**Product**

A folding six-rotor drone on which students learn agricultural flying.

**Who needs it and why**

Flight schools own their drones, carry them to the field by pickup and repair them themselves. Students need an aircraft that flies with the weight of a real spraying load and survives beginners' landings.

**Goals**

- 5,000 aircraft a year.
- Payload 10 kg: ballast or a tank up to 250 × 250 × 250 mm, carried underneath.
- Take-off mass under 25 kg, the class limit the schools are licensed for.
- 10 minutes of hover at full load on one battery.
- Folded, no more than 1,100 × 1,000 × 650 mm.
- One person makes it ready in 5 minutes, without tools.
- Folded arms stay put on farm tracks.

**Must work with**

The schools' existing battery packs:

- 12 cells, 44.4 V, 16 Ah, 4.3 kg
- 75 × 137 × 190 mm, edges rounded, plus a handle and lead at one end
- AS150U connector, 70 A continuous, 150 A for short peaks

**Use and environment**

- Landings at full mass on one side first, at 2 g, without lasting damage.
- Wet grass, dust, dew and light rain; air up to 35 °C.
- A broken propeller, leg or arm is changed with ordinary hand tools.

**Maker**

A plastics and light-metal shop. It cannot mould carbon-filled plastics, and assembly is by hand with simple jigs.

# The design

**Lift at the mass limit**

The class limit sets the loads. At 25 kg each of the six rotors holds 25 × 9.81 / 6 = 41 N in hover. My budget is 10 kg of payload, 4.3 kg of battery and 9.2 kg of aircraft, 23.5 kg together.

Large, slow rotors need the least power. Six motors on a circle stand as far apart as the circle's radius. I put them at 702 mm. With blade pins 34 mm from the motor axis and blade tips 296 mm beyond the pins, the rotors are 660 mm across and pass each other with 42 mm to spare. Moving the motors out to 800 mm would allow larger rotors, but with the same fold the folded aircraft would be 1,046 mm wide, over the 1,000 mm limit.

I choose a direct-drive outrunner with a 62 × 15 mm stator, 180 rpm/V, rated 1.1 N m with 3 N m peaks. I estimate 41 N of lift at 1.1 N m and 113 N at 3 N m. One ampere gives 60 / (2π × 180) = 0.053 N m, so the rated torque takes 21 A in the phases. Hover at the full 25 kg therefore uses the whole continuous rating. A bigger stator would cure that, but its mass counts six times against the class limit, so this motor's reserve is thin. An overheated motor could drop the aircraft on a student, so the stator must be longer after all, sized for hover at 35 °C with torque to spare. My estimate of 24.6 kg for the whole leaves 0.4 kg, or 67 g an arm, which the thicker blade roots must share; whether that is enough is still to be worked out.

At that load each arm draws about 11 A and the pack 66 A at 44.4 V, inside the connector's 70 A. As the pack empties to 42 V this rises to 66 × 44.4 / 42 = 70 A, so nothing is left there, and the flight controller must call for a landing before the voltage falls further. Using 80% of the pack gives 16 × 0.8 / 66 h = 11.6 minutes. Six arms at peak would draw 6 × 48 = 288 A, so the flight controller reads the pack current from the power board and holds the sum to 150 A. One or two rotors can reach their peak, but not all six.

**Folding six arms into one box**

Arms that fold down on horizontal pivots make a narrow package. But with the arm axis 482 mm up and the motor 376 mm beyond the fold, the 56 mm guard rims would hang only 50 mm above the grass, and lift would try to turn every pivot. Arms that pull off would add a power connector to make and check on each arm before every lesson.

So the arms swing sideways on vertical pivots, which lift does not turn. The fold is 326 mm from the centre with its pivot 20 mm beside the tube's axis. Each outer arm swings 112° and snaps into a clip on the next arm's hinge. The blades fold back along the tube into a foam holder. The price is a drill to teach: the arms nest, and each must open about 45° before its neighbour can pass its pod.

**Keeping the fold stiff**

A rotor at its peak puts 113 N × 0.376 m = 42.5 N m on the fold. A spring pin would need clearance to enter its hole, and a joint that starts loose wears looser. Instead the outer tube swings into a half-shell cradle, and a sleeve slides over both halves, engages an M42 × 3 thread and draws them together on a cone. It needs no tool and cannot come off the arm.

The outer tube is bought carbon, 30 mm outside and 28 mm inside. The same tube in aluminium weighs 81 g against 47 g, 0.2 kg more over six arms. Through its first rivet holes it would see about 73 MPa if the hinge shell gave no help; what the laminate bears at a drilled hole has to come from its maker. The inner tube is a 30 mm square aluminium extrusion with 10 mm corners and a 2 mm wall; its flats keep the fold axis upright. The worst place is the outer hub bolt: 113 N × 0.581 m = 66 N m on 1,106 mm³, or 59 MPa, against a yield of about 276 MPa. The edge of the bolt hole can see three times that, 177 MPa, which is still below yield.

The hinge halves, sleeve and hub are 30% glass-filled nylon. Whether the hinge and sleeve bear the 42.5 N m, with fatigue and creep, isn't shown: their weakest sections must be worked out before release, then tested. At 5,000 aircraft a year moulds pay, and one hub moulding can hold six arms, the electronics bay and the leg mounts. Closed arm sockets would need six slides, so the hub has saddles open below, closed by bolted caps. Steel sleeves round the M5 bolts stop them from crushing tube and plastic.

**Pods and blades**

Each speed controller sits under its motor in a die-cast aluminium pod, where its transistors press on a heat pad and the finned cover stands in the rotor's wash. The tube clamp has a separate lower jaw, so the clamp load does not pass through the cover or the board. A peg in the mount sets the motor upright on the tube. Two sealed 698 bearings carry the shaft, and a circlip passes the thrust to the lower one.

Carbon-filled nylon is ruled out, so the blades are glass-filled nylon too, with a neck 9.3 mm thick 12 mm from the pin, cored by two grooves from below. Disc springs press each root with 85 to 155 N, enough friction to steady it, and spin pulls the blades straight. I estimate that the bore round the root's bush runs at about 0.8 of the fatigue strength in hover. That is the blade's weak spot, and it needs a spin test before I set a replacement interval. At peak lift the pull is about 113 / 41 = 2.8 times as high. That is 0.8 × 2.8 = 2.2 times the fatigue strength, so the root is too weak for it, and a thrown blade can maim. The eye and its bush must be thicker, worked out for that pull, with longer pins to suit. The model that follows has neither this change nor the longer stator yet, and both hold up its release.

**Leads through a joint that moves**

Each arm has two 14 AWG supply wires and a throttle pair in braid. The lead runs inside the tubes and crosses the fold through a rubber bung and a bell-mouthed guide that keeps it off the carbon edge. An 8 AWG main lead hangs from the hub to the battery. The compass sits in the nose, 88 mm from the centre and away from that lead.

**Student landings**

I use straight 18 × 1.5 mm aluminium tubes for legs and skids, joined by moulded clamps. A bent hoop on each side has fewer joints, but one bad landing scraps the whole hoop.

A 2 g landing on one side puts 25 × 9.81 × 2 = 490 N on one skid, 245 N on each of its legs. The leg bends at its seat with 245 N × 0.136 m = 33 N m, or 112 MPa; the skid reaches 127 MPa beside its joint. Both are under half of yield. The same landing pulls about 0.75 kN on the inboard M4 insert of each seat if the tray gives no help, and that needs a test.

The tray's underside is 283 mm above the ground, which leaves room for the 250 mm load. The battery lies flat on top between two crossbars 191 mm apart, under two straps, with 88 mm free up to the hub.

**Putting it together, and taking it apart**

Legs, skids and tray go onto the hub first, then the inner arms. The outer arms come as finished units with their pods and are pinned at the fold before their leads are threaded through the inner arms. Electronics, lid and canopy follow, and blades go on last, after a motor test.

A blade comes off with the two screws of its clamp bar. A leg is held only by screws and clamps. An arm needs the canopy and lid off, its lead unplugged and two M5 bolts undone. The hinge halves are riveted to their tubes, so a cracked hinge is replaced together with its tube.

**Check against the brief**

- Payload of 10 kg: missed for lift, since the estimate for the present stator leaves almost no continuous reserve. The longer one's length and mass have to be worked out, and then its lift tested. The 250 mm cube fits, with 283 mm of height and 290 mm between the legs at the tray.
- Under 25 kg: to be tested by weighing. The budget gives 23.5 kg, but I estimate that the pieces with wiring come nearer 10.3 kg for the aircraft, which makes 24.6 kg before the changes above.
- Ten minutes of hover: 11.6 by calculation, to be tested.
- Folded size: met, 967 × 864 × about 560 mm against 1,100 × 1,000 × 650 mm.
- No tools: met for arms, blades and battery, but not yet for changing the load. On plain M5 bolts the load would need a spanner, so a kit in the box is to have four M5 studs, which the school fixes in the top of a load once, and four wing nuts. The studs come up through the tray, and a spring clip through each, between the nut's wings, keeps vibration from turning the nut off. The wings reach 13 mm from the stud; the nearest strap is 75 − 60 = 15 mm away, and the loose main plug is lifted aside. The kit is weighed with the load. It isn't in the model yet and has to be added. Five minutes: to be tested.
- Arms staying folded on farm tracks: I estimate that the clips hold to about 2 g; to be tested.
- Battery: met for voltage and plug, and for peaks with the 150 A limit active. The crossbars leave only 191 − 190 = 1 mm for the pack's length, so the schools' packs must be measured, and the crossbars made narrower if any pack is too long. The plug's 70 A continuous is to be tested at full mass on a nearly empty pack.
- Landing at 2 g: the tubes hold; mouldings and inserts are to be tested.
- Rain and dust: bay and pods have foam gaskets and rubber seals; to be tested. Heat at 35 °C: missed, since hover at full mass is at the present motor's rating; to be tested with the longer stator.
- Repairs with hand tools: met for propeller, leg and arm, the arm as a whole with its pod.
- 5,000 a year: the moulded and die-cast pieces suit it. Machine time for 5,000 × 6 = 30,000 each of the bells, stator carriers and shafts, and the hours of hand assembly, are still to be worked out.

design.py (build123d, millimetres) builds the pieces and their assembly, and ends with product, the parts list, where each made piece names the folder of its shop programs. Its other words: bodies: what moves as one, the first standing still; joins: how the copies of a body hold; joints: a tree, each at 0 in the pose drawn; stops: copies that meet at the end of a range; followers: pushed along until they touch; order: each copy with the way it comes from, and how far; show: about six seconds of the product at work; beside: lies by the product; limbs: a latch, tab or flap that bends as part of its piece; carries: the load of its use; yearly: how many are made in a year; spec: the ratings, loads, sizes and flows of such a product; drives: what moves each axis; tools: tool points with their payload; balances: it walks, flies, swims or balances; harnesses: wires and cables with their ends, holds and runs, cut to length; tolerances: datums, sizes and fits that matter, by piece. Part 1 of 3:

FILE: design.py
import functools
import math

from build123d import *


# Skeleton. Heights of hub, arm and pod pieces count from the arm tubes' axis.
ARMS = 6
ARM_Z = 482
ROTOR_R = 702
FOLD_R, FOLD_OFF, FOLD_ANGLE = 326, 20, 112
FOLD_CLEAR = 45  # an arm opens this far before the next one can pass its pod
HOLDER_AT = (448, 482, 467, 463, 493, 481)
DRAFT, CORE_DRAFT, CAST_DRAFT = 1, 0.6, 3
SHUT_OFF = 3  # lean of the faces on which the halves of a mould close
M3_CLEAR, M4_CLEAR, M5_CLEAR = 3.4, 4.5, 5.5
PITCH = {3: 0.5, 4: 0.7, 5: 0.8}
INSERT_L = {3: 5, 4: 8}

# Hub
HUB_QUARTER = [(144, 28), (115, 53), (99, 109), (43, 141.5)]
HUB_R = HUB_QUARTER[0][0]
HUB_TOP, HUB_KNEE, HUB_BOTTOM, HUB_BEVEL, HUB_WALL = 22, -22, -34, 11, 3
HUB_FLOOR = HUB_BOTTOM + HUB_WALL
HUB_FILLET, CELL_FILLET = HUB_WALL / 2, 1.2  # inside corners of the walls and of the rib grids
GATE_POCKET, GATE_SINK = 12, 0.8  # width and depth of the room for the vestige of the canopy's gate
BAY_R, BAY_WALL, BAY_TOP = 78, 2.4, 30
BED_W, BED_WALL, BED_TOP, RIB = 38, 2.8, 20, 1.6
SOCKET_FLOOR, SOCKET_WALL, CABLE_WAY = 81, 3, 22
ARM_CAP_TOP, ARM_CAP_WALL = -10.5, 2.4
ARM_BOLTS, ARM_BOSS = (98, 121), 13
LIMITER_D, LIMITER_BORE, LIMITER_NIP = 7, 5.2, 0.2  # an arm bolt draws the cap onto the tube by the nip, then tightens on steel
ARM_BOLT_L, FLANGE_D, FLANGE_HEAD, FLANGE_NUT = 65, 11.8, 5.4, 7.1  # M5, DIN 6921 and DIN 6926
FOOT_Y = (28, 82)  # the bevel is filled in over each leg seat
CANOPY_SCREW_R, CANOPY_POST_TOP, BOSS = 135, 27, 8
CROSS_RIBS = (*ARM_BOLTS, sum(ARM_BOLTS) / 2, CANOPY_SCREW_R)
DRAINS, DRAIN_PITCH, DRAIN_Y, DRAIN = 7, 10, 134, (6, 6)
LEAD_AT, LEAD_HOLE = (0, 18), 28  # passes the main plug
NOSE_Y, NOSE_WINDOW, NOSE_PANEL, NOSE_SCREWS = -107, (34, 22), (64, 32, 1.5), 50
NOSE_HOLES = [(s * NOSE_SCREWS / 2, NOSE_Y) for s in (1, -1)]
LAMP_W, LAMP_H = 20, 3
LID_SCREW_R, LID_R, LID_T, LID_HOLE_AT, LID_HOLE = 85, 83, 2, (0, 46), 12
GASKET_T, GASKET_GAP, GASKET_W = 2, 1.3, 3.2  # closed-cell foam
GROMMET_BORE, GROMMET_FLANGE, GROMMET_LIP = 8, 16, 2
BUNG_WALL, BUNG_BORE, BUNG_OFF, BUNG_SLIT, LEAD_BORE = 3.8, 7.4, 3.5, 0.8, 12.5
LID_Z = BAY_TOP + GASKET_GAP

# Canopy panels, as rows of y, half width, height at the edge, height in the middle
REAR_PANEL = [(-50, 96, 43, 62), (0, 98, 47, 66), (50, 96, 42, 60), (100, 92, 30, 46), (148, 88, 11, 26)]
FRONT_PANEL = [(-148, 85, 16, 31), (-105, 92, 34, 50), (-60, 98, 45, 65), (-20, 100, 51, 72), (35, 100, 50, 71)]
SPINE = [(-146, 44, 33, 35), (-95, 47, 57, 61), (-30, 50, 70, 74), (30, 49, 70, 74), (90, 44, 56, 60), (146, 38, 33, 36)]
REAR_NOTCH = [(81, 39), (129, 3), (160, 3), (160, 190), (54, 190)]
CREASE = [(56, 1, 66), (100, -27, 51)]
NOSE_FACET = [(0, 0), (-39, -33), (-38, -62), (38, -62), (39, -33)]
NOSE_APEX, NOSE_SLOPE = (0, -96, 59.5), 28
BRIM_TOP, BRIM_ACROSS, BRIM_ALONG = 50, 710, 520  # height and the two radii of the dome under the panels
CANOPY_T, SKIRT_LEAN, FLANK = 2.6, 12, 42
CANOPY_SEATS = (35, 31, 31, 35, 34, 34)
CANOPY_SLOT, CANOPY_RECESS = 4, 6.7  # radial slots under the screw heads let canopy and hub shrink unlike

# Electronics in the bay
VOLTS, ARM_AMPS, PHASE_AMPS = 44.4, 11, 21  # at the rated torque
BOARD_T = 1.6
POWER_Z, POWER_APOTHEM = -12, 40
LEAD_PADS, LEAD_PAD_HOLE = [(x, LEAD_AT[1]) for x in (7, -7)], 4.4
POWER_HOLES = [(x, y) for x in (31, -31) for y in (18, -18)]
STANDOFF_M = 3  # both threads, major diameter
STANDOFF_PITCH = 0.5  # thread pitch
STANDOFF_L = 15  # length of the hexagon, the height that it gives
STANDOFF_STUD = 6  # stud length
STANDOFF_AF = 5.5  # width across flats
STANDOFF_DEPTH = 6  # female thread depth
PLATE_Z, PLATE_T = POWER_Z + BOARD_T + STANDOFF_L, 1.5
PLATE_MIDDLE, PLATE_TONGUE = (76, 60), (42, 130)
CONTROLLER, REGULATOR, RECEIVER = (40, 54, 15), (36, 22, 12), (30, 14, 10)
REGULATOR_Y, RECEIVER_Y = -52, 57
PORT_Z, PORT_PITCH = 7.5, 10
# Sockets of the flight controller: x, y, the way it faces, plug, and the recess for a 2.54 mm or a JST GH housing
CONTROLLER_PORTS = {f"motor {n}": (side * CONTROLLER[0] / 2, row * PORT_PITCH, 90 - 90 * side, "Dupont 3", (6, 7.8, 2.8))
                    for n, (side, row) in enumerate([(1, 0), (1, 1), (-1, 1), (-1, 0), (-1, -1), (1, -1)], 1)}
CONTROLLER_PORTS |= {name: (x, side * CONTROLLER[1] / 2, 90 * side, f"JST GH {pins}", (3, 1.25 * pins + 1.5, 4.4))
                     for name, x, side, pins in [("power", -4, -1, 3), ("current", -11, -1, 2), ("receiver", 12, 1, 4), ("satellite", 1, 1, 6), ("lamp", -11, 1, 5)]}
GNSS_D, GNSS_H, GNSS_Y = 50, 14, -88  # the compass lies in the nose, away from the battery lead
LAMP_BODY = (26, 12, 9)

# Arm tubes
INNER_AF, INNER_CORNER, INNER_WALL = 30, 10, 2
INNER_FROM, INNER_END = SOCKET_FLOOR + GASKET_GAP, -8  # from the hub's axis, and from the fold
OUTER_D, OUTER_WALL, OUTER_L, OUTER_FROM = 30, 1, 330, 1.5
GUIDE_BORE, GUIDE_WALL, GUIDE_L, GUIDE_SPIGOT, GUIDE_MOUTH = 18, 1.1, 38, 6.5, 26.5
COLLAR_D, COLLAR_L, COLLAR_FLUTES, COLLAR_FLUTE = 46, 13, 36, 0.8

# Fold joint, from the pivot's station on the tube's axis
SOCKET_MOUTH, SOCKET_AF, SOCKET_BAND = -54, 36.6, (3, 0.6)
SOCKET_PLAY, LAND_W, LAND_RAMP = 0.15, 8, 3  # the inner tube is a push fit between four lands, and clear of the drafted wall beside them
THROAT_X = -0.2
RIVETS_AT, RIVET_HOLE, PLUG_AT, PLUG_HOLE = (-47, -21.5), 3.3, -34, 10
RIVET_GRIP = (SOCKET_AF - INNER_AF) / 2 + INNER_WALL
RIVET_TAIL_R = OUTER_D / 2 - OUTER_WALL - 0.2  # where a rivet's tail meets the outer tube's bore
SHELL_RIVETS, SHELL_RIVET_LEAN, SHELL_RIVET_R, SINK_D, SINK_ANGLE = (14.7, 32.7), 20, 18.6, 6.2, 118
YOKE = [(7, -24), (7, 28), (-16, 28), (-16, 11), (-3, -2), (-3, -24)]
YOKE_POCKETS = [[(-14, 26), (-14, 21.5), (-7, 21.5), (-5.5, 26)], [(-14, 19.5), (-14, 12), (-12.5, 10.5), (-6, 16.5), (-7, 19.5)],
                [(-11, 9), (-6, 4), (-2.5, 13.5), (-4.7, 15)], [(-4.4, 2.4), (-2, 0), (4.5, 0), (4.5, 14.5), (-0.6, 13)]]
YOKE_CORES = [(2, -27, -18.5, 1.2), (2, -17, -11.5, 12.5), (2, -9, -3, 17.5), (-11.6, 13, 16, 15), (-6, 8, 11, 15)]  # x, from y, to y, height of the floor
LUG_IN, LUG_OUT = 15.3, 21.5
KNUCKLE_D, KNUCKLE_HALF, PIVOT_D = 11, 15, 5
BUSH_D, BUSH_FLANGE, BUSH_FLANGE_T, BUSH_L, BUSH_BORE, LUG_BORE = 6.9, 10, 1, 6.7, 5.1, 7
SHELL_R, CONE_FROM, CONE_TO, CONE_R, SHELL_END, SPLIT = 19, 35, 46, 17.5, 52, 0.25
THREAD_D, THREAD_PITCH, THREAD_FROM, THREAD_TURNS, THREAD_BORE = 42, 3, 14, 5, 38.75  # M42 x 3
SLEEVE_D, SLEEVE_L, SLEEVE_GRIP, SLEEVE_RIBS, SLEEVE_LOCKED, SLEEVE_THREAD = 46, 50, 30, 24, 14, 20
SLEEVE_RIB = (4, 2.6, 68)  # width at the foot, height, flank angle; the lower half lies in the wall
CLIP_BOLT_AT, CLIP_NOSE_HALF = (2, -31), 13
CLIP_WINDOWS = [(21, 4, 5.5), (29.5, 3.5, 4.5), (38, 4, 5.5), (29.5, 9.5, 3.5), (38, 11.8, 5.5)]  # x, y, height
CLIP_T, CLIP_HALF, CLIP_JAW, CLIP_BARB, CLIP_ROOT = 12, 17.5, 2.8, 1.6, (4.5, 15.8)
CLIP_W, CLIP_BORE = 18, 30.1  # the jaws are wider than their stem; they close behind the stowed tube and stand unstrained, so the nylon does not creep

# Pod, from the rotor's axis
POD_R, POD_WALL, POD_TOP, POD_BOTTOM, POD_PLATE = 39.5, 3, 12, -12, 2.8
POD_SPLIT = GASKET_GAP / 2
CLAMP_R, CLAMP_FROM, CLAMP_TO, NECK_END, NECK_BLEND = 18.5, -82, -40, -60, 36
TUBE_END = FOLD_R + OUTER_FROM + OUTER_L - ROTOR_R
PEG_X, PEG_D, PEG_L, PEG_HOLE = -58, 4, 2.2, 4.1  # clocks the motor upright on its tube
CAP_RIVET_Z = -RIVET_TAIL_R - RIVET_GRIP
PINCH = [(x, y) for x in (-76, -67.5) for y in (20, -20)]  # M3, tightened to 0.7 N m
PINCH_EAR = 7
COVER_SCREWS = [(x, y) for x in (18, -18) for y in (23, -23)]
FIN_PITCH, FIN_T, FIN_Z = 5, 2, -18.5
ESC_Z, ESC_D, ESC_LEAD_X, COVER_THREAD = -5, 69, -22, 8.5
HEAT_PAD_X, HEAT_PAD, HEAT_PAD_Z = 15, (9, 36, 2), -7.5  # the transistors squeeze it to 1.5
LENS_X, LENS_D, LENS_FLANGE = 29, 9, 1.2
PHASE_AT, PHASE_HOLE = (0, -27), 12
PHASE_PADS, PHASE_PAD_HOLE = [(24, y) for y in (-6, 0, 6)], 2.15
GUARD_ARC, GUARD_R, GUARD_RIM, GUARD_TOP, GUARD_RAIL, GUARD_FOOT = 62, 49, 56, 35, 6, 4.5
GUARD_POSTS, GUARD_POST, GUSSET_T = (-58, -29, 0, 29, 58), (5, 4.4), 3

# Motor: 62 x 15 stator, 24 slots, 28 poles, on two sealed 698 bearings with C3 clearance
BELL_D, BELL_RIM, BELL_TOP, BELL_PLATE, BELL_BOSS_D, BELL_BOSS_Z = 73, 14.5, 40, 2.5, 34, 33.5
STATOR_D, STATOR_BORE, STATOR_Z, STATOR_H, SLOTS, POLES = 62, 36, 18, 15, 24, 28
FLUX_D, FLUX_WALL, MAGNET_T = 70, 1.6, 2
BELL_BORE, BELL_RECESS_D, BELL_CHAMFER, LEAD_IN = FLUX_D + 0.06, 64, 1.5, 0.4
BEARING_D, BEARING_W, SHAFT_D = 19, 6, 8
BEARING_SEAT = BEARING_D + 0.02  # H7, with retaining compound
CARRIER_SEAT, CARRIER_BORE, SPIGOT_PLAY = STATOR_BORE - 0.06, 17, 0.1
CARRIER_D, CARRIER_TOP, SPIGOT_D, CARRIER_SCREW_R, CARRIER_THREAD = 38, 32.5, 22, 14.5, 7
CARRIER_FOOT = POD_TOP - POD_PLATE
SHAFT_FROM, SHAFT_TO, SHAFT_HEAD, SHAFT_SEAT, SPACER_D = 7.2, 43, 11, 8.5, 11.2
SHAFT_PRESS, JOURNAL = SHAFT_SEAT + 0.03, SHAFT_D + 0.005
PRESS_BAND, JOURNAL_BAND = [-0.002, 0.007], [-0.004, 0.002]  # ground: u6 in the bell, k5 in the bearings
CIRCLIP_T, CIRCLIP_GROOVE, CIRCLIP_SLOT = 0.8, 7.6, 0.9  # DIN 471, 8 mm

# Propeller
PIN_AT, PIN_D, PIN_L, BAR_BOLT_AT, POST_D = 34, 6, 20, 19.5, 7
PIN_HOLE, PIN_SEAT_D, PIN_SEAT_DEPTH, PILOT_D = PIN_D - 0.02, 6.1, 4, SHAFT_HEAD + 0.1
HEAD_SCREWS = [(x, y) for x in (9.5, -9.5) for y in (9.5, -9.5)]
BAR_L, BAR_W, BAR_WAIST, BAR_T, BAR_PAD = 85, 19, 13, 4.5, 1.5
HEAD_T, ROOT_T, ROOT_EYE, ROOT_HEEL = 4, 10, (20.6, 18.8), 0.9
FLARE_L, FLARE_W, FLARE_FILLET = 14, (15, 26), 6  # the root's sides flare out from the eye, under the clamp bar
CORING_FROM, CORING_FLOOR, CORING_L, CORING_W, CORING_H, CORING_R, CORING_DRAFT = 7.5, 2, 60, 4, 8, 1.2, 3  # grooves under the neck
CORINGS = [(-4.5, 3, 4), (4.5, 5, 6)]  # place along the chord, sweep toward the leading edge, slope of the floor
ROOT_BUSH_D, WASHER_D, WASHER_T = 10, 16, 0.75
BLADE_Z = BELL_TOP + HEAD_T + WASHER_T + ROOT_T / 2
DISC_OD, DISC_ID, DISC_T, DISC_FREE = 12.5, 6.2, 0.35, 0.8  # DIN 2093 C 12.5
DISC_GAP = 1.1  # two discs, tip to tip on the upper washer's steel back, press each blade root with 85 to 155 N over all tolerances
BAR_Z = BLADE_Z + ROOT_T / 2 + WASHER_T + DISC_GAP
BLADE_TOE, BLADE_SWING = 3.6, 206
# From the pin: station, leading edge, trailing edge, thickness, pitch angle and, at the root, the thickness of the trailing edge
BLADE = [(-11, -14, 14, 20, 0, 19), (3, -10.5, 12, 13, 0, 11), (12, -10.5, 12, 9.3, 2, 6), (25, -12.5, 17, 7.5, 10, 2.2),
         (42, -15, 23, 5, 17), (62, -16, 27, 4.4, 20), (90, -16, 26, 4, 17),
         (140, -14, 22, 3.4, 13), (200, -12, 18, 2.8, 10), (245, -10, 15, 2.3, 8), (277, -7, 12, 1.9, 7), (296, -2, 10, 1.5, 6)]
AIRFOIL = [(0.04, 0.45), (0.15, 0.85), (0.35, 1), (0.65, 0.7)]  # share of the chord, share of the thickness
TRAILING_EDGE, EDGE_CROWN, CAMBER = 0.9, 0.2, 0.03
HOLDER_T = 18
HOLDER_HALF = [(11, -12), (22, -24), (37, -21), (50, 18), (46, 69), (0, 62)]
HOLDER_SLOT, HOLDER_SLOT_AT = (34, 9), 21.5
HOLDER_BORE, HOLDER_NIP = 28, 1.6  # the foam grips the tube, and a lip in each slot pinches the blade

# Guard against the floor: legs, skids and tray
LEG_D, LEG_WALL, LEG_L, LEG_LEAN, LEG_Y = 18, 1.5, 420, 20, 55
SKID_X, SKID_L = 252, 500
PAD_D, PAD_L, PAD_END, RUBBER_GRIP = 30, 60, 4, 0.5
SKID_Z = PAD_D / 2
LEG_SPAN = (ARM_Z + HUB_BOTTOM - SKID_Z) / math.cos(math.radians(LEG_LEAN))
LEG_FOOT = 10  # from the skid's axis to the leg's lower end
SEAT_STOP = LEG_SPAN - LEG_FOOT - LEG_L
SEAT_D, SEAT_L, SEAT_T, SEAT_PIN, SEAT_PINCH, SEAT_CORE = 26, 64, 4, 38, 56, 7
SEAT_CORED = LEG_D - 0.8  # the bore as moulded, before it is reamed
SEAT_SCREWS, SEAT_TOE = [(-30, 0), (3, 19), (3, -19)], (9.5, 5)
EAR_AT, EAR_W, SLIT = 16.5, 10, 1.6
TEE_R, TEE_W, TEE_H, TEE_GAP, TEE_EAR_T = 12, 30, 42, 0.6, 5
TEE_EARS, TEE_PINS = [(16, 34), (-16, 34)], [(0, 0), (0, 17)]
TRAY_Z, TRAY_T, TRAY_W, TRAY_L, TRAY_BEND = 283, 2, 200, 210, 3
WING_L, WING_ROOT, WING_TIP = 35, 78, 66
TRAY_SLOT, TRAY_ROWS, TRAY_COLUMNS = (24, 3.5), (-50, 0, 50), (52, 60.5, 69, 77.5, 86)
CHEVRON, CHEVRON_X, CHEVRON_PITCH, CHEVRONS = (36, 4), 26, 17, 7
TRAY_BOLT_AT, TRAY_CLAMP_UP, TRAY_CLAMP_DOWN, TRAY_LUG_T = 22, 14, 10, 4.5
CROSSBAR, CROSSBAR_Y, CROSSBAR_SCREWS = 8, 99.5, (-92, -30, 30, 92)  # the battery lies between the two bars
PAYLOAD_HOLES = [(x, y) for x in (88, -88) for y in (75, -75)]  # four M5 bolts, beside the battery, hang a tank or ballast under the tray
STRAP_W, STRAP_T, STRAP_L = 20, 1.5, 600  # 450 go round battery and tray, and 150 lap
STRAP_HANG = [(0, -3), (12, -70), (38, -140), (52, -200), (56, -265)]
STRAP_CURL = [(0, -3), (22, -40), (95, -78), (145, -110), (198, -155)]
STRAP_ARCH = [(0, 1), (0, 20), (26, 20), (54, 1), (122, 1)]

BATTERY, BATTERY_AT = (75, 137, 190), (166, 417)
MAIN_PLUG, CONTACT_PITCH = (24, 40, 12), 11
MAIN_PLUG_AT, BATTERY_PLUG_AT = (-80, 48), (152, 522)


def sin(angle):
    return math.sin(math.radians(angle))


def cos(angle):
    return math.cos(math.radians(angle))


def tan(angle):
    return math.tan(math.radians(angle))


# Frames of the links
CENTRE = Pos(0, 0, ARM_Z)
ARM = [CENTRE * Rot(0, 0, 360 / ARMS * k) for k in range(ARMS)]
HINGE = [arm * Pos(FOLD_R, 0) for arm in ARM]
BOOM = [hinge * Pos(0, FOLD_OFF) * Rot(0, 0, FOLD_ANGLE) * Pos(0, -FOLD_OFF) for hinge in HINGE]
POD = [boom * Pos(ROTOR_R - FOLD_R, 0) for boom in BOOM]
CLIP_AT, CLIP_REACH, _ = (BOOM[0].inverse() * HINGE[1] * Pos(*CLIP_BOLT_AT)).position
SLEEVE_AT = [at - FOLD_R + HOLDER_T / 2 + 2 for at in HOLDER_AT]
SIDES = [Rot(0, 0, 0), Rot(0, 0, 180)]
LEG = [side * Pos(SKID_X, y, SKID_Z) * Rot(0, -LEG_LEAN, 0) for side in SIDES for y in (-LEG_Y, LEG_Y)]
SEAT = [leg * Pos(0, 0, LEG_SPAN) for leg in LEG]
SEAT_HOLES = [tuple((seat * Rot(0, LEG_LEAN, 0) * Pos(*p)).position)[:2] for seat in SEAT for p in SEAT_SCREWS]
WING = Pos(TRAY_W / 2, 0, TRAY_T + TRAY_BEND) * Rot(0, -LEG_LEAN, 0) * Pos(0, 0, -TRAY_T - TRAY_BEND)
WING_FROM_LEG, _, TRAY_CLAMP_AT = (LEG[0].inverse() * Pos(0, 0, TRAY_Z) * WING).position
WING_HOLE = -WING_FROM_LEG - TRAY_BOLT_AT
FLIP, ALONG_X, ALONG_Y = Rot(180, 0, 0), Rot(0, 90, 0), Rot(-90, 0, 0)
SHELL_ROWS = [Plane.XY.rotated((a, 0, 0)) for a in (-SHELL_RIVET_LEAN, SHELL_RIVET_LEAN - 180)]
ON_FLOOR = (Align.CENTER, Align.CENTER, Align.MIN)


def turned(profile, mode=Mode.ADD):
    """Revolves a profile of (radius, z) about Z."""
    with BuildSketch(Plane.XZ) as half:
        Polygon(*profile, align=None)
    revolve(half.sketch, Axis.Z, mode=mode)


def rounds(points, d, start, end, draft=0, mode=Mode.ADD, plane=Plane.XY):
    """Round bosses, d across at start and narrowing toward end."""
    narrow = d / 2 - abs(end - start) * tan(draft)
    axes = [Plane(plane.from_local_coords((x, y, start)), z_dir=plane.z_dir * (end - start)) for x, y in points]
    add([Solid.make_cone(d / 2, narrow, abs(end - start), axis) if draft else Solid.make_cylinder(d / 2, abs(end - start), axis) for axis in axes], mode=mode)


def holes(points, d, start, end, draft=0, plane=Plane.XY):
    rounds(points, d, start, end, draft, Mode.SUBTRACT, plane)


def tapped(points, d, start, depth):
    """Blind tapped holes that run up from start, drilled four pitches deeper."""
    holes(points, d, start, start + depth)
    holes(points, d - PITCH[d], start, start + depth + 4 * PITCH[d])


def drafted(sketch, start, end, draft=DRAFT, mode=Mode.ADD):
    """Extrudes a plan from one height to another, narrowing as it goes."""
    solids = [Solid.extrude_taper(face, (0, 0, abs(end - start)), draft) for face in sketch.faces()]
    add([Pos(0, 0, start) * (solid if end > start else solid.mirror(Plane.XY)) for solid in solids], mode=mode)


def crowned(x0, x1, y0, y1, half, draft=DRAFT):
    """A block that narrows both ways from the parting plane z = 0."""
    with BuildPart() as block:
        with BuildSketch():
            with Locations(((x0 + x1) / 2, (y0 + y1) / 2)):
                Rectangle(x1 - x0, y1 - y0)
        extrude(amount=half, taper=draft)
        mirror(about=Plane.XY)
    return block.part


def polar(radius, count, start=0):
    return [(radius * cos(start + 360 / count * k), radius * sin(start + 360 / count * k)) for k in range(count)]


def inset(outline, by):
    """An anticlockwise outline with each side moved inward."""
    moved = []
    for before, here, after in zip(outline[-1:] + outline, outline, outline[1:] + outline[:1]):
        a, b = (Vector(p[1] - q[1], q[0] - p[0]).normalized() for p, q in ((before, here), (here, after)))
        moved.append(Vector(here) + (a + b) * (by / (1 + a.dot(b))))
    return moved


def faceted(outline, levels, plane=Plane.XY):
    """A flat-sided body through levels of (height, inset)."""
    with BuildPart() as body:
        for z, by in levels:
            with BuildSketch(plane.offset(z)):
                Polygon(*inset(outline, by), align=None)
        loft(ruled=True)
    return body.part


def inside_corners(faces):
    """The edges along which two of these faces meet in a notch."""
    normals = {}
    for face in faces:
        for edge in face.edges():
            normals.setdefault(edge, []).append(face.normal_at(edge @ 0.5))
    return ShapeList(edge for edge, pair in normals.items() if len(pair) == 2 and pair[0].cross(pair[1]).dot(edge % 0.5) < -0.2)


# ---------------------------------------------------------------- Hub
HUB_HALF = HUB_QUARTER + [(-x, y) for x, y in reversed(HUB_QUARTER)]
HUB_OUTLINE = HUB_HALF + [(-x, -y) for x, y in HUB_HALF]


def hub_body(wall=0):
    """The hub's outer shape, or the room that lies a wall inside it."""
    lean = (HUB_TOP - HUB_KNEE) * tan(DRAFT)
    with BuildPart() as body:
        with BuildSketch(Plane.XY.offset(HUB_BOTTOM - 1)):
            with GridLocations(0, sum(FOOT_Y), 1, 2):
                Rectangle(2 * (HUB_QUARTER[1][0] + 5 - wall), FOOT_Y[1] - FOOT_Y[0] - 2 * wall)
        extrude(amount=-HUB_BOTTOM, taper=-CAST_DRAFT)
        add(faceted(HUB_OUTLINE, [(HUB_BOTTOM + wall, lean + wall + 0.6), (HUB_KNEE + wall + 1, lean + wall + 0.3)]), mode=Mode.INTERSECT)
        add(faceted(HUB_OUTLINE, [(HUB_BOTTOM + wall, HUB_BEVEL + wall / 2), (HUB_KNEE + wall / 3, lean + wall), (HUB_TOP + wall, wall)]))
    return body.part


def arm_saddle():  # open below for a through-bolted cap, instead of a socket cored by a slanting slide
    half, flank = INNER_AF / 2, INNER_AF / 2 - INNER_CORNER
    foot = half + (flank - HUB_BOTTOM) * tan(CORE_DRAFT)
    with BuildPart() as saddle:
        with BuildSketch(Plane.YZ.offset(BAY_R)):
            RectangleRounded(INNER_AF, INNER_AF, INNER_CORNER)
            Polygon((half, flank), (-half, flank), (-foot, HUB_BOTTOM), (foot, HUB_BOTTOM), align=None)
        extrude(amount=HUB_R + 1 - BAY_R)
        split(bisect_by=Plane((SOCKET_FLOOR, 0, flank), z_dir=(1, 0, -tan(CORE_DRAFT))))
        fillet(saddle.faces().sort_by(Axis.X)[0].edges().sort_by(Axis.Z)[1:], CELL_FILLET)
    return saddle.part


def arm_bed():
    """The block round one arm saddle, with the posts of lid and canopy."""
    with BuildPart() as bed:
        with BuildSketch(Plane.XY.offset(HUB_BOTTOM)):
            Rectangle(HUB_R - 1, BED_W, align=(Align.MIN, Align.CENTER))
            Circle(BAY_R + 0.5, mode=Mode.SUBTRACT)
        extrude(amount=BED_TOP - HUB_BOTTOM, taper=CORE_DRAFT)
        split(bisect_by=Plane((HUB_R - HUB_BEVEL - 1, 0, HUB_BOTTOM), z_dir=(-1, 0, 1)))
        rounds([(LID_SCREW_R, 0)], BOSS, BED_TOP, LID_Z, DRAFT)
        rounds([(BAY_R + BAY_WALL + 0.2, 0)], 4, BED_TOP, BAY_TOP - 1, DRAFT)  # ties the post to the bay's wall
        rounds([(CANOPY_SCREW_R, 0)], BOSS, BED_TOP, CANOPY_POST_TOP, DRAFT)
    return bed.part


def rib_cells(start, width, face, posts=()):
    """The pockets of a rib grid and the cored holes of the arm bolts, from a face toward the wall round an inner tube."""
    with BuildSketch() as plan:
        with Locations((start, RIB / 2)):
            Rectangle(HUB_R - HUB_WALL - 1 - start, (width - RIB) / 2, align=Align.MIN)
        with Locations([(r, 0) for r in CROSS_RIBS]):
            Rectangle(RIB, BED_W, mode=Mode.SUBTRACT)
        with Locations([(r, 0) for r in ARM_BOLTS]):
            Circle(ARM_BOSS / 2, mode=Mode.SUBTRACT)
        for post in posts:
            add(post, mode=Mode.SUBTRACT)
    with BuildPart() as cells:
        drafted(plan.sketch, face, math.copysign(INNER_AF / 4, face), CORE_DRAFT)
        with BuildSketch(Plane.YZ):
            RectangleRounded(INNER_AF + 2 * SOCKET_WALL, INNER_AF + 2 * SOCKET_WALL, INNER_CORNER + SOCKET_WALL + 2)
        extrude(amount=HUB_R, mode=Mode.SUBTRACT)
        fillet(cells.edges() - cells.edges().filter_by_position(Axis.Z, face - 0.1, face + 0.1), CELL_FILLET)
        mirror(about=Plane.XZ)
        rounds([(r, 0) for r in ARM_BOLTS], LIMITER_D + 0.05, math.copysign(INNER_AF / 2, face), face, -CORE_DRAFT)
    return cells.part


def bed_cells():
    """The pockets over one arm saddle, and the holes in its posts."""
    with BuildSketch() as posts:
        with Locations((LID_SCREW_R - BOSS, 0), (CANOPY_SCREW_R + BOSS, 0)):
            SlotCenterToCenter(2 * BOSS, BOSS + 0.4)
    with BuildPart() as cells:
        add(rib_cells(SOCKET_FLOOR + 0.2, BED_W - 2 * BED_WALL, BED_TOP, posts.faces()))
        for r, top in ((LID_SCREW_R, LID_Z), (CANOPY_SCREW_R, CANOPY_POST_TOP)):
            rounds([(r, 0)], 4, top, top - INSERT_L[3])
            rounds([(r, 0)], 3.6, top - INSERT_L[3], INNER_AF / 2 + 1.2, CORE_DRAFT)
    return cells.part


def make_arm_cap():
    """The two bolts through an inner tube draw it onto the tube, and the tube into the hub's saddle."""
    with BuildPart() as cap:
        with BuildSketch(mode=Mode.PRIVATE) as plan:
            with Locations((SOCKET_FLOOR, 0)):
                Rectangle(HUB_R + 1 - SOCKET_FLOOR, INNER_AF, align=(Align.MIN, Align.CENTER))
            fillet(plan.vertices().group_by(Axis.X)[0], HUB_FILLET)
        drafted(plan.sketch, ARM_CAP_TOP, HUB_BOTTOM, CORE_DRAFT)
        add(hub_body(), mode=Mode.INTERSECT)
        with BuildSketch(Plane.YZ):
            RectangleRounded(INNER_AF, INNER_AF, INNER_CORNER)
        extrude(amount=HUB_R, mode=Mode.SUBTRACT)
        add(rib_cells(SOCKET_FLOOR + ARM_CAP_WALL, INNER_AF - 2 * ARM_CAP_WALL, HUB_BOTTOM), mode=Mode.SUBTRACT)
    return cap.part


def make_tube_gasket():
    """Stuck to the bay's wall, where it seals an inner tube's end."""
    with BuildPart() as gasket:
        with BuildSketch():
            RectangleRounded(INNER_AF, INNER_AF, INNER_CORNER)
            offset(amount=-CELL_FILLET / 3)  # room for the saddle's fillet
            Circle(CABLE_WAY / 2, mode=Mode.SUBTRACT)
        extrude(amount=GASKET_T)
    return gasket.part


def hub_tub():
    """Floor, outer wall, bay wall, ribs and arm beds, rounded wherever they meet inside."""
    spread = (BAY_TOP - HUB_FLOOR) * tan(CORE_DRAFT)
    bed = arm_bed()
    with BuildPart() as tub:
        with BuildSketch(Plane.XY.offset(HUB_BOTTOM)):  # a rib over each leg
            with Locations([Rot(0, 0, a) * Pos(BAY_R + 0.5, 0) for a in (30, 150, 210, 330)]):
                Rectangle(HUB_R - BAY_R, BED_WALL, align=(Align.MIN, Align.CENTER))
        extrude(amount=BED_TOP - HUB_BOTTOM, taper=CORE_DRAFT)
        add(hub_body(HUB_WALL / 2), mode=Mode.INTERSECT)
        add(hub_body() - hub_body(HUB_WALL))
        turned([(BAY_R - spread, HUB_FLOOR), (BAY_R + BAY_WALL + spread, HUB_FLOOR), (BAY_R + BAY_WALL, BAY_TOP), (BAY_R, BAY_TOP)])
        with PolarLocations(0, ARMS):
            add(bed)
        corners = inside_corners(tub.faces().filter_by(lambda face: face.normal_at().Z > 0))
        fillet(corners.filter_by_position(Axis.Z, HUB_BOTTOM, BED_TOP - 1), HUB_FILLET)
    return tub.part


def floor_boss(d, height):
    """A boss with a fillet round its foot."""
    r, foot = d / 2, d / 2 + HUB_FILLET + 0.2
    with BuildPart() as boss:
        turned([(0, -1), (foot, -1), (foot, 0), (r, 0), (r - height * tan(DRAFT), height), (0, height)])
        fillet(inside_corners(boss.faces()), HUB_FILLET)
    return boss.part


def hub_moulding():
    cells, saddle = bed_cells(), arm_saddle()
    with BuildPart() as hub:
        add(hub_tub())
        with BuildSketch(Plane.XY.offset(HUB_BOTTOM)):  # camera opening and the battery lead's hole
            with Locations((0, NOSE_Y)):
                RectangleRounded(*NOSE_WINDOW, 3)
            with Locations(LEAD_AT):
                Circle(LEAD_HOLE / 2)
        extrude(amount=HUB_WALL, mode=Mode.SUBTRACT)
        with Locations((0, HUB_QUARTER[-1][1], HUB_TOP)):
            Box(LAMP_W, 4 * HUB_WALL, 2 * LAMP_H, mode=Mode.SUBTRACT)
        add(rim_pocket(), mode=Mode.SUBTRACT)
        add([Pos(x, y, HUB_FLOOR) * floor_boss(BOSS, POWER_Z - HUB_FLOOR) for x, y in POWER_HOLES])
        holes(POWER_HOLES, 4, POWER_Z, POWER_Z - INSERT_L[3])
        holes(POWER_HOLES, 3.6, POWER_Z - INSERT_L[3], HUB_FLOOR, CORE_DRAFT)
        for points, d in ((SEAT_HOLES, 4), (NOSE_HOLES, 3)):
            add([Pos(x, y, HUB_FLOOR) * floor_boss(2 * d + 2.4, INSERT_L[d] + 2) for x, y in points])
            holes(points, d + 1, HUB_BOTTOM, HUB_BOTTOM + INSERT_L[d] + 2)
        add(hub_drains(), mode=Mode.SUBTRACT)
        with PolarLocations(0, ARMS):
            add(saddle, mode=Mode.SUBTRACT)
            add(cells, mode=Mode.SUBTRACT)
    return hub.part


def make_hub():
    with BuildPart() as hub:
        add(hub_moulding())
        for k in range(ARMS):
            holes([(0, 0)], CABLE_WAY, BAY_R - 3, SOCKET_FLOOR + 1, plane=Plane.YZ.rotated((0, 0, 360 / ARMS * k)))
    return hub.part


def hub_drains():
    with BuildPart() as drains:
        with BuildSketch(Plane.XY.offset(HUB_BOTTOM)):
            with GridLocations(DRAIN_PITCH, 2 * DRAIN_Y, DRAINS, 2):
                Rectangle(*DRAIN)
        extrude(amount=HUB_KNEE - HUB_BOTTOM + 1, taper=CAST_DRAFT)
    return drains.part


def rim_pocket():
    """Room in the hub's rim under the canopy's gate, behind the first arm's collar."""
    with BuildPart() as pocket:
        with BuildSketch(Plane.XY.offset(HUB_TOP - GATE_SINK)):
            with Locations((HUB_R, 0)):
                Rectangle(3 * HUB_WALL, GATE_POCKET)
        extrude(amount=GATE_SINK, taper=-10)
    return pocket.part


def canopy_panel(rows):
    """A crowned panel with sloping flanks, lofted from nose to tail."""
    with BuildPart() as panel:
        for y, half, edge, middle in rows:
            with BuildSketch(Plane.XZ.offset(-y)) as section:
                foot = half + edge * tan(FLANK)
                with BuildLine():
                    Polyline((-half, edge), (-foot, 0), (foot, 0), (half, edge))
                    ThreePointArc((half, edge), (0, middle), (-half, edge))
                make_face()
                fillet(section.vertices().group_by(Axis.Y)[-1], 4)
        loft()
    return panel.part


@functools.cache
def canopy_crown():
    """The stepped top of the canopy as one solid."""
    run = 14 * tan(FLANK)
    with BuildPart() as rear:
        add(canopy_panel(REAR_PANEL))
        notch = faceted(REAR_NOTCH, [(-14, run), (14, -run)], Plane(Pos(0, 0, 58) * Rot(-12, 0, 0)))
        add([notch, notch.mirror(Plane.YZ)], mode=Mode.SUBTRACT)
    with BuildPart() as front:
        add(canopy_panel(FRONT_PANEL))
        for side in (1, -1):
            inner, outer = (Vector(side * x, y, z) for x, y, z in CREASE)
            split(bisect_by=Plane(inner, z_dir=(outer - inner).cross(Vector(0, cos(FLANK), -sin(FLANK) * 0.7)) * side), keep=Keep.BOTTOM)
    with BuildPart() as crown:
        with BuildSketch(Plane(Pos(0, 0, BRIM_TOP - BRIM_ACROSS) * Rot(0, -15, 0) * Plane.YZ.location)):
            with Locations((0, BRIM_ACROSS - BRIM_ALONG)):
                Circle(BRIM_ALONG)
            with Locations((0, BRIM_ACROSS)):
                Rectangle(2 * HUB_R + 20, 2 * BRIM_TOP - 10, mode=Mode.INTERSECT)
        revolve(axis=Axis((0, 0, BRIM_TOP - BRIM_ACROSS), (0, 1, 0)), revolution_arc=30)
        add(rear.part)
        add(front.part)
        add(canopy_panel(SPINE))
        add(faceted(NOSE_FACET, [(0, 0), (6, -5)], Plane(Pos(*NOSE_APEX) * Rot(NOSE_SLOPE, 0, 0))), mode=Mode.SUBTRACT)
    return crown.part


def canopy_body(wall=0):
    """The canopy's outer shape, or the room that lies a wall inside it."""
    skirt = faceted(HUB_OUTLINE, [(HUB_TOP - wall, 0.7 * wall), (HUB_TOP + 60 - wall, 0.7 * wall + 60 * tan(SKIRT_LEAN))])
    with BuildPart() as body:
        add(canopy_crown().translate((0, 0, -wall), transform=True))
        add(skirt, mode=Mode.INTERSECT)
    return body.part


def canopy_room():
    """The room under the canopy, round the bosses of its screws and up their holes."""
    with BuildPart() as room:
        add(canopy_body(CANOPY_T))
        skirt = room.faces().filter_by(lambda face: abs(face.normal_at().Z - sin(SKIRT_LEAN)) < 0.001)
        fillet(skirt.edges() - room.edges().group_by(Axis.Z)[0], CANOPY_T / 2)
        holes(polar(CANOPY_SCREW_R, ARMS), BOSS + 0.5, CANOPY_POST_TOP, CANOPY_POST_TOP + 20, -2)
        for place, seat in zip(PolarLocations(CANOPY_SCREW_R, ARMS), CANOPY_SEATS):
            with BuildSketch(mode=Mode.PRIVATE) as slot:
                SlotCenterToCenter(CANOPY_SLOT - M3_CLEAR, M3_CLEAR + 2 * (seat - CANOPY_POST_TOP) * tan(DRAFT))
            drafted(place * slot.sketch, CANOPY_POST_TOP, seat)
    return room.part


def canopy_skin():
    with BuildPart() as skin:
        add(canopy_body())
        with BuildSketch(Plane.XY.offset(HUB_TOP)):  # brow over the status lamp
            with Locations((0, HUB_QUARTER[-1][1] - 1)):
                Rectangle(LAMP_W + 6, 7)
        extrude(amount=6, taper=20)
        for point, seat in zip(polar(CANOPY_SCREW_R, ARMS), CANOPY_SEATS):
            holes([point], CANOPY_RECESS, seat, seat + 12, -CAST_DRAFT)
    return skin.part


def make_canopy():
    with BuildPart() as canopy:
        add(canopy_skin())
        add(canopy_room(), mode=Mode.SUBTRACT)
    return canopy.part


def make_bay_lid():
    with BuildPart() as lid:
        with BuildSketch():
            Circle(LID_R)
            with PolarLocations(LID_SCREW_R - 1, ARMS):
                Circle(6.5)
            with Locations((0, GNSS_Y)):  # shelf of the satellite module
                Circle(GNSS_D / 2)
        extrude(amount=LID_T)
        turned([(BAY_R - 2.6, 0), (BAY_R - 2.4, -3), (BAY_R - 1.4, -3), (BAY_R - 1, 0)])  # locating lip
        holes(polar(LID_SCREW_R, ARMS), M3_CLEAR, 0, LID_T)
        holes([LID_HOLE_AT], LID_HOLE, 0, LID_T)  # passes two leads, and vents the barometer under the canopy
    return lid.part


def make_bay_gasket():
    with BuildPart() as gasket:
        rounds([(0, 0)], 2 * BAY_R + BAY_WALL + GASKET_W, 0, GASKET_T)
        holes([(0, 0)], 2 * BAY_R + BAY_WALL - GASKET_W, 0, GASKET_T)
    return gasket.part


def make_nose_panel():
    with BuildPart() as panel:
        with BuildSketch():
            RectangleRounded(*NOSE_PANEL[:2], 5)
            with GridLocations(NOSE_SCREWS, 0, 2, 1):
                Circle(M3_CLEAR / 2, mode=Mode.SUBTRACT)
        extrude(amount=NOSE_PANEL[2])
    return panel.part


def make_avionics_plate():
    with BuildPart() as plate:
        with BuildSketch() as flat:
            Rectangle(*PLATE_MIDDLE)
            Rectangle(*PLATE_TONGUE)
            fillet(flat.vertices(), 5)
            with Locations(POWER_HOLES):
                Circle(M3_CLEAR / 2, mode=Mode.SUBTRACT)
            with GridLocations(0, CONTROLLER[1] + 14, 1, 2):
                SlotOverall(28, 7, mode=Mode.SUBTRACT)
        extrude(amount=PLATE_T)
    return plate.part


def make_power_board():
    with BuildPart() as board:
        with BuildSketch():
            RegularPolygon(POWER_APOTHEM, 2 * ARMS, major_radius=False, rotation=15)
            with Locations(POWER_HOLES):
                Circle(1.6, mode=Mode.SUBTRACT)
        extrude(amount=BOARD_T)
        holes(LEAD_PADS, LEAD_PAD_HOLE, 0, BOARD_T)
    return board.part


# ---------------------------------------------------------------- Arms
def make_collar():
    with BuildPart() as collar:
        Cylinder(COLLAR_D / 2, COLLAR_L, align=ON_FLOOR)
        chamfer(collar.edges().sort_by(Axis.Z)[-1], 1.2)
        with BuildSketch(Plane.XY.offset(2)):
            with PolarLocations(COLLAR_D / 2, COLLAR_FLUTES, 180 / COLLAR_FLUTES):
                RegularPolygon(COLLAR_FLUTE, 4)
        extrude(amount=COLLAR_L, mode=Mode.SUBTRACT)
        with BuildSketch():
            RectangleRounded(INNER_AF - RUBBER_GRIP, INNER_AF - RUBBER_GRIP, INNER_CORNER - RUBBER_GRIP / 2)
        extrude(amount=COLLAR_L, mode=Mode.SUBTRACT)
    return collar.part


def split_bung(hole, panel, bore, off):
    """Slips sideways over its lead, then snaps into a wall, which closes the slit."""
    r = (hole + RUBBER_GRIP) / 2
    with BuildPart() as bung:
        turned([(0, 1.2), (r + 0.6, 1.2), (r + 1.2, 0), (r, 0), (r, -panel), (r + 0.8, -panel), (r - 0.6, -panel - GROMMET_LIP), (0, -panel - GROMMET_LIP)])
        with BuildSketch():
            with Locations((off, 0)):
                Circle(bore / 2)
                Rectangle(hole, BUNG_SLIT, align=(Align.MIN, Align.CENTER))
        extrude(amount=2 * panel, both=True, mode=Mode.SUBTRACT)
    return bung.part


def make_cable_bung():
    """Grips an arm lead at the fold, and shuts the inner tube, and so the bay, against the weather."""
    return split_bung(CABLE_WAY, BUNG_WALL, BUNG_BORE, BUNG_OFF)


def make_lead_bung():
    """With it out, the power board lifts from the bay with its lead and plug on."""
    return split_bung(LEAD_HOLE, HUB_WALL, LEAD_BORE, 0)


def rivet_holes(station):
    """Cross holes for the eight rivets and the two plugs of a fold joint."""
    for plane in (Plane.XY, Plane.XZ):
        holes([(station + x, 0) for x in RIVETS_AT], RIVET_HOLE, -SOCKET_AF, SOCKET_AF, plane=plane)
    holes([(station + PLUG_AT, 0)], PLUG_HOLE, -SOCKET_AF, SOCKET_AF)


def make_inner_tube():
    with BuildPart() as tube:
        with BuildSketch(Plane.YZ.offset(INNER_FROM)):
            RectangleRounded(INNER_AF, INNER_AF, INNER_CORNER)
            RectangleRounded(INNER_AF - 2 * INNER_WALL, INNER_AF - 2 * INNER_WALL, INNER_CORNER - INNER_WALL, mode=Mode.SUBTRACT)
        extrude(amount=FOLD_R + INNER_END - INNER_FROM)
        holes([(r, 0) for r in ARM_BOLTS], LIMITER_D + 0.1, -INNER_AF, INNER_AF)
        rivet_holes(FOLD_R)
    return tube.part


def threaded_half(side, start, end):
    """Half of the split screw that the lock sleeve draws together: side -1 is the cradle, side 1 the shell on the tube."""
    with BuildPart() as half:
        with BuildSketch():
            Polygon((start - 1, 0), (start - 1, side * SHELL_R), (CONE_FROM, side * SHELL_R), (CONE_TO, side * CONE_R),
                    (SHELL_END + 1, side * (CONE_R - 0.6)), (SHELL_END + 1, 0), align=None)
        revolve(axis=Axis.X)
        for turn in range(THREAD_TURNS):
            x = THREAD_FROM + THREAD_PITCH * (turn + (side > 0) / 2)
            lie = Plane((x, 0, 0), x_dir=(0, 0, -side), z_dir=(1, 0, 0))
            path = lie * Edge.make_helix(THREAD_PITCH, THREAD_PITCH / 2, SHELL_R)
            with BuildSketch(Plane(lie.location * Plane.XZ.location)):
                Polygon((SHELL_R - 0.2, -1.4), (THREAD_D / 2 - 0.2, -0.25), (THREAD_D / 2 - 0.2, 0.25), (SHELL_R - 0.2, 1.4), align=None)
            sweep(path=path, is_frenet=True)
        add(crowned(start, end, -THREAD_D, THREAD_D, THREAD_D), mode=Mode.INTERSECT)
        split(bisect_by=Plane((0, side * SPLIT, 0), z_dir=(0, side, 0)))
    return half.part


def hinge_throat():
    """The room between the lugs and in the cradle, open toward the side that the arm folds to."""
    with BuildPart() as throat:
        back = -KNUCKLE_D / 2 - 0.6
        with BuildSketch(Plane.XY.offset(-LUG_OUT)):
            Polygon((THROAT_X, -OUTER_D), (60, -OUTER_D), (60, 50), (-19, 50), (-18, SOCKET_AF / 2 + 0.2), (back - 0.2, SOCKET_AF / 2 + 0.2),
                    (back, FOLD_OFF - 3), (-3, FOLD_OFF + back), (-0.8, FOLD_OFF + back), align=None)
        extrude(amount=2 * LUG_OUT)
        with BuildSketch(Plane.YZ.offset(-20)):
            Circle(OUTER_D / 2 + 0.05)
            Polygon((-SPLIT, -LUG_IN), (50, -LUG_IN - 50 * tan(CORE_DRAFT)), (50, LUG_IN + 50 * tan(CORE_DRAFT)), (-SPLIT, LUG_IN), align=None)
        extrude(amount=80, mode=Mode.INTERSECT)
    return throat.part

def hinge_socket():
    """The room for the inner tube, with a land on each flat and a ramp onto it, and the bung's seat behind it."""
    half, mouth = INNER_AF / 2, SOCKET_MOUTH - 0.5
    with BuildPart() as socket:
        for x in (INNER_END, mouth):
            play = SOCKET_PLAY + (INNER_END - x) * tan(CORE_DRAFT)
            with BuildSketch(Plane.YZ.offset(x)):
                RectangleRounded(INNER_AF + 2 * play, INNER_AF + 2 * play, INNER_CORNER + play)
        loft()
        with BuildSketch([Plane.XY.rotated((a, 0, 0)) for a in (0, 90, 180, 270)]):
            Polygon((INNER_END, half), (mouth + LAND_RAMP, half), (mouth, half + 1), (INNER_END, half + 1), align=None)
        extrude(amount=LAND_W / 2, both=True, mode=Mode.SUBTRACT)
        with BuildSketch(Plane.YZ.offset(INNER_END)):
            RectangleRounded(INNER_AF - 3, INNER_AF - 3, INNER_CORNER - 1.5)
        extrude(amount=THROAT_X - BUNG_WALL - INNER_END, taper=CAST_DRAFT)
        rounds([(0, 0)], CABLE_WAY, THROAT_X - BUNG_WALL, 0, DRAFT, plane=Plane.YZ)
    return socket.part


def socket_band():
    """The raised rim round the socket's mouth."""
    width, rise = SOCKET_BAND
    half = SOCKET_AF / 2 + rise
    with BuildPart() as band:
        with BuildSketch(Plane.YZ.offset(SOCKET_MOUTH)):
            RectangleRounded(2 * half + 0.2, 2 * half, INNER_CORNER + 3 + rise)
        extrude(amount=2 * width, both=True)
        add(crowned(SOCKET_MOUTH, SOCKET_MOUTH + width, -half, half, LUG_OUT), mode=Mode.INTERSECT)
    return band.part


def inner_hinge_moulding():
    with BuildPart() as hinge:
        with BuildSketch(Plane.YZ.offset(SOCKET_MOUTH - 1)):
            RectangleRounded(SOCKET_AF + 0.2, SOCKET_AF, INNER_CORNER + 3)
        extrude(amount=-SOCKET_MOUTH)
        add(crowned(SOCKET_MOUTH, -2, -SOCKET_AF / 2, SOCKET_AF / 2, LUG_OUT), mode=Mode.INTERSECT)
        add(socket_band())
        add(threaded_half(-1, 0, CONE_TO))
        with BuildSketch(mode=Mode.PRIVATE) as yoke:
            Polygon(*YOKE, align=None)
            fillet(yoke.vertices().group_by(Axis.Y)[-1], 4)
        with BuildSketch(mode=Mode.PRIVATE) as nose:  # carries the stowage clip
            with Locations((CLIP_BOLT_AT[0], CLIP_BOLT_AT[1] + 5)):
                SlotCenterToCenter(10, 8, rotation=90)
        with BuildSketch(mode=Mode.PRIVATE) as fan:
            for pocket in YOKE_POCKETS:
                Polygon(*pocket, align=None)
        for side in (1, -1):
            drafted(yoke.sketch, 0, side * LUG_OUT)
            drafted(nose.sketch, 0, side * CLIP_NOSE_HALF)
            drafted(fan.sketch, side * LUG_OUT, side * (LUG_OUT - 2.8), CAST_DRAFT, Mode.SUBTRACT)
            for x, start, end, floor in YOKE_CORES:
                core = Pos(x, (start + end) / 2) * Face.make_rect(4, end - start)
                drafted(core, side * LUG_OUT, side * floor, DRAFT, Mode.SUBTRACT)
            holes([CLIP_BOLT_AT], M3_CLEAR - 0.2, 0, side * CLIP_NOSE_HALF, -CORE_DRAFT)
            holes([(0, FOLD_OFF)], LUG_BORE - 0.6, side * LUG_OUT, side * KNUCKLE_HALF, DRAFT)
        add(hinge_throat(), mode=Mode.SUBTRACT)
        add(hinge_socket(), mode=Mode.SUBTRACT)
    return hinge.part


def make_inner_hinge():
    with BuildPart() as hinge:
        add(inner_hinge_moulding())
        holes([(0, FOLD_OFF)], LUG_BORE, -LUG_OUT, LUG_OUT)
        rivet_holes(0)
    return hinge.part


def outer_hinge_moulding():
    with BuildPart() as hinge:
        add(threaded_half(1, YOKE[0][0] + 0.6, SHELL_END))
        with BuildSketch(mode=Mode.PRIVATE) as knuckle:
            with Locations((0, FOLD_OFF)):
                Circle(KNUCKLE_D / 2)
            Polygon((0.4, 9), (10, 9), (10, SHELL_R - 0.5), (3, FOLD_OFF + 4), (0.4, FOLD_OFF), align=None)
        for side in (1, -1):
            drafted(knuckle.sketch, 0, side * KNUCKLE_HALF)
            holes([(0, FOLD_OFF)], PIVOT_D - 0.4, side * KNUCKLE_HALF, 0, CORE_DRAFT)
            holes([(5.8, 17.8)], 2.6, side * KNUCKLE_HALF, side * 5, DRAFT)  # corings
            holes([(5, 13.6)], 3.6, side * KNUCKLE_HALF, side * 11.6, DRAFT)
        holes([(0, 0)], OUTER_D + 0.1, -KNUCKLE_D, SHELL_END + 1, plane=Plane.YZ)
    return hinge.part


def make_outer_hinge():
    with BuildPart() as hinge:
        add(outer_hinge_moulding())
        holes([(0, FOLD_OFF)], BUSH_BORE, -KNUCKLE_HALF, KNUCKLE_HALF)
        for plane in SHELL_ROWS:
            row, sink = [(x, 0) for x in SHELL_RIVETS], (SINK_D - RIVET_HOLE) / 2 / tan(SINK_ANGLE / 2)
            holes(row, RIVET_HOLE, 0, SHELL_RIVET_R, plane=plane)
            holes(row, SINK_D, SHELL_RIVET_R, SHELL_RIVET_R - sink - 0.1, SINK_ANGLE / 2, plane)
            holes(row, SINK_D, SHELL_RIVET_R, THREAD_D, plane=plane)
    return hinge.part


def make_lead_guide():
    """Lines the outer tube's mouth: the arm lead slides on it, clear of the carbon's edge and the rivets' tails."""
    bore, spigot, throat = GUIDE_BORE / 2, OUTER_D / 2 - OUTER_WALL - 0.05, GUIDE_SPIGOT + 3
    spread = (GUIDE_L - throat) * tan(CORE_DRAFT)
    with BuildPart() as guide:
        with BuildSketch(Plane.XZ):
            with BuildLine():
                Polyline((GUIDE_MOUTH / 2, 0), (OUTER_D / 2 - 0.1, 0), (OUTER_D / 2 - 0.15, OUTER_FROM), (spigot, OUTER_FROM), (spigot - 0.05, GUIDE_SPIGOT - LEAD_IN),
                         (spigot - LEAD_IN, GUIDE_SPIGOT), (spigot - 2, GUIDE_SPIGOT), (bore + GUIDE_WALL + spread, throat), (bore + GUIDE_WALL, GUIDE_L),
                         (bore + LEAD_IN, GUIDE_L), (bore, GUIDE_L - 1), (bore + spread, throat))
                TangentArc((bore + spread, throat), (GUIDE_MOUTH / 2, 0), tangent=(sin(CAST_DRAFT), -cos(CAST_DRAFT)))
            make_face()
        revolve(axis=Axis.Z)
    return guide.part


def make_pivot_bush():
    with BuildPart() as bush:
        turned([(BUSH_BORE / 2, 0), (BUSH_D / 2 - LEAD_IN, 0), (BUSH_D / 2, LEAD_IN), (BUSH_D / 2, BUSH_L), (BUSH_FLANGE / 2, BUSH_L),
                (BUSH_FLANGE / 2, BUSH_L + BUSH_FLANGE_T), (BUSH_BORE / 2, BUSH_L + BUSH_FLANGE_T)])
    return bush.part


def sleeve_moulding():
    outer, cone_from, cone_to = SLEEVE_D / 2, CONE_FROM - SLEEVE_LOCKED, CONE_TO - SLEEVE_LOCKED
    with BuildPart() as sleeve:
        turned([(THREAD_BORE / 2 + 0.1, 0), (outer, 0), (outer - 0.4, SLEEVE_GRIP), (outer - 2, SLEEVE_GRIP + 6), (outer - 2.5, SLEEVE_L - 3), (outer - 4.5, SLEEVE_L),
                (OUTER_D / 2 + 0.25, SLEEVE_L), (OUTER_D / 2 + 0.25, SLEEVE_L - 3), (CONE_R - 0.2, SLEEVE_L - 5), (CONE_R, cone_to), (SHELL_R, cone_from),
                (THREAD_BORE / 2 - 0.12, SLEEVE_THREAD)])
        with BuildSketch(mode=Mode.PRIVATE) as ribs:
            with PolarLocations(outer, SLEEVE_RIBS, 180 / SLEEVE_RIBS):
                Trapezoid(*SLEEVE_RIB, rotation=-90)
        drafted(ribs.sketch, 0, SLEEVE_GRIP - 1)
    return sleeve.part


def make_lock_sleeve():
    with BuildPart() as sleeve:
        add(sleeve_moulding())
        holes([(0, 0)], THREAD_D, 0, SLEEVE_THREAD)  # thread and its relief, chased instead of moulded
    return sleeve.part


def clip_jaws():
    """One half of the jaws, from the parting plane."""
    grip = CLIP_BORE / 2
    jaw, wrap = grip + CLIP_JAW, 90 + math.degrees(math.acos(1 - CLIP_BARB / grip))
    barb, back = ((r * cos(wrap), r * sin(wrap)) for r in (grip, jaw))
    with BuildPart() as jaws:
        with BuildSketch():
            with BuildLine():
                RadiusArc((grip, 0), barb, -grip)
                Polyline(barb, (-18, grip + 4), (-17, jaw + 4), back)  # lead-in
                RadiusArc(back, (jaw, 0), jaw)
                mirror(about=Plane.XZ)
            make_face()
        extrude(amount=CLIP_W / 2, dir=(0, 0, 1))
        draft(jaws.faces().filter_by(Plane.XY, reverse=True), Plane.XY, CORE_DRAFT)
    return jaws.part


def clip_moulding():
    """X runs from the held tube toward the hinge that carries the clip."""
    root, end = (OUTER_D + CLIP_JAW) / 2, CLIP_REACH + 4.5
    with BuildPart() as clip:
        with BuildSketch():
            with BuildLine():
                saddle = CenterArc((0, 0), root, 0, 42)
                Polyline(saddle @ 1, (21, 9.5), (CLIP_REACH - 18, CLIP_HALF), (end, CLIP_HALF), (end, CLIP_NOSE_HALF),
                         (CLIP_REACH - 6.5, CLIP_NOSE_HALF), (CLIP_REACH - 6.5, 0))
                mirror(about=Plane.XZ)
            make_face()
        extrude(amount=CLIP_T / 2, dir=(0, 0, 1))
        draft(clip.faces().filter_by(Plane.XY, reverse=True), Plane.XY, CORE_DRAFT)
        add(clip_jaws())
        with BuildSketch(mode=Mode.PRIVATE) as windows:
            for x, y, height in CLIP_WINDOWS:
                with Locations((x, y), (x, -y)):
                    Rectangle(6, height)
        mirror(about=Plane.XY)
        for side in (1, -1):
            drafted(windows.sketch, side * CLIP_T / 2, 0, DRAFT, Mode.SUBTRACT)
    return clip.part


def make_stowage_clip():
    with BuildPart() as clip:
        add(clip_moulding())
        holes([(CLIP_REACH, 0)], M3_CLEAR, -CLIP_HALF, CLIP_HALF, plane=Plane.XZ)
    return clip.part


# ---------------------------------------------------------------- Pods
def pod_plan(wall=0):
    """The pod's teardrop outline, or the electronics room that lies a wall inside it."""
    with BuildSketch() as plan:
        Circle(POD_R - wall)
        Rectangle(-NECK_END, 2 * (CLAMP_R + 1 - wall), align=(Align.MAX, Align.CENTER))
        fillet(plan.vertices().filter_by_position(Axis.X, -POD_R, -1), NECK_BLEND + wall)
        if wall:
            split(bisect_by=Plane.YZ.offset(TUBE_END + wall))
    return plan.sketch


def pod_room():
    """Half of the electronics room, the cable way and the tube's seat."""
    with BuildPart() as room:
        rounds([(0, 0)], OUTER_D, CLAMP_FROM - 3, CLAMP_TO, plane=Plane.YZ)
        add(crowned(CLAMP_FROM - 2, TUBE_END + 0.8, -POD_R, POD_R, CLAMP_R, CAST_DRAFT), mode=Mode.INTERSECT)
        rounds([(0, 0)], PHASE_HOLE - 0.8, TUBE_END - 1, TUBE_END + POD_WALL + 2, plane=Plane.YZ)  # squeezes the grommet onto the arm lead
        drafted(pod_plan(POD_WALL), POD_SPLIT, POD_TOP - POD_PLATE, CAST_DRAFT)
    return room.part


def pod_half():
    """The pod's upper shell, open below, with half of the tube clamp."""
    with BuildPart() as half:
        rounds([(0, 0)], 2 * CLAMP_R, CLAMP_FROM - 1, CLAMP_TO + 1, plane=Plane.YZ)
        add(crowned(CLAMP_FROM, CLAMP_TO, -POD_R, POD_R, 2 * CLAMP_R, 2), mode=Mode.INTERSECT)
        split(bisect_by=Plane.XY.offset(POD_SPLIT))
        drafted(pod_plan(), POD_SPLIT, POD_TOP, CAST_DRAFT)
        with BuildSketch(Plane.XY.offset(POD_SPLIT)):
            with Locations(((PINCH[0][0] + PINCH[-1][0]) / 2, 0)):
                RectangleRounded(PINCH[-1][0] - PINCH[0][0] + BOSS, 2 * PINCH[0][1] + BOSS, 3.5)
        extrude(amount=PINCH_EAR - POD_SPLIT, taper=CAST_DRAFT)
        add(pod_room(), mode=Mode.SUBTRACT)
    return half.part


def motor_mount_casting():
    with BuildPart() as mount:
        add(pod_half())
        rounds([(PEG_X, 0)], PEG_D, OUTER_D / 2 + 0.2, OUTER_D / 2 - PEG_L, 2)
        rounds(COVER_SCREWS, BOSS - 0.5, CARRIER_FOOT, ESC_Z + BOARD_T, 2)
    return mount.part


def make_motor_mount():
    with BuildPart() as mount:
        add(motor_mount_casting())
        holes([(0, 0)], SPIGOT_D, CARRIER_FOOT, POD_TOP)
        holes(polar(CARRIER_SCREW_R, 4, 45), M3_CLEAR, CARRIER_FOOT, POD_TOP)
        holes([PHASE_AT], PHASE_HOLE, CARRIER_FOOT, POD_TOP)
        holes(PINCH, M3_CLEAR, 0, PINCH_EAR)
        tapped(COVER_SCREWS, 3, ESC_Z + BOARD_T, COVER_THREAD)
    return mount.part
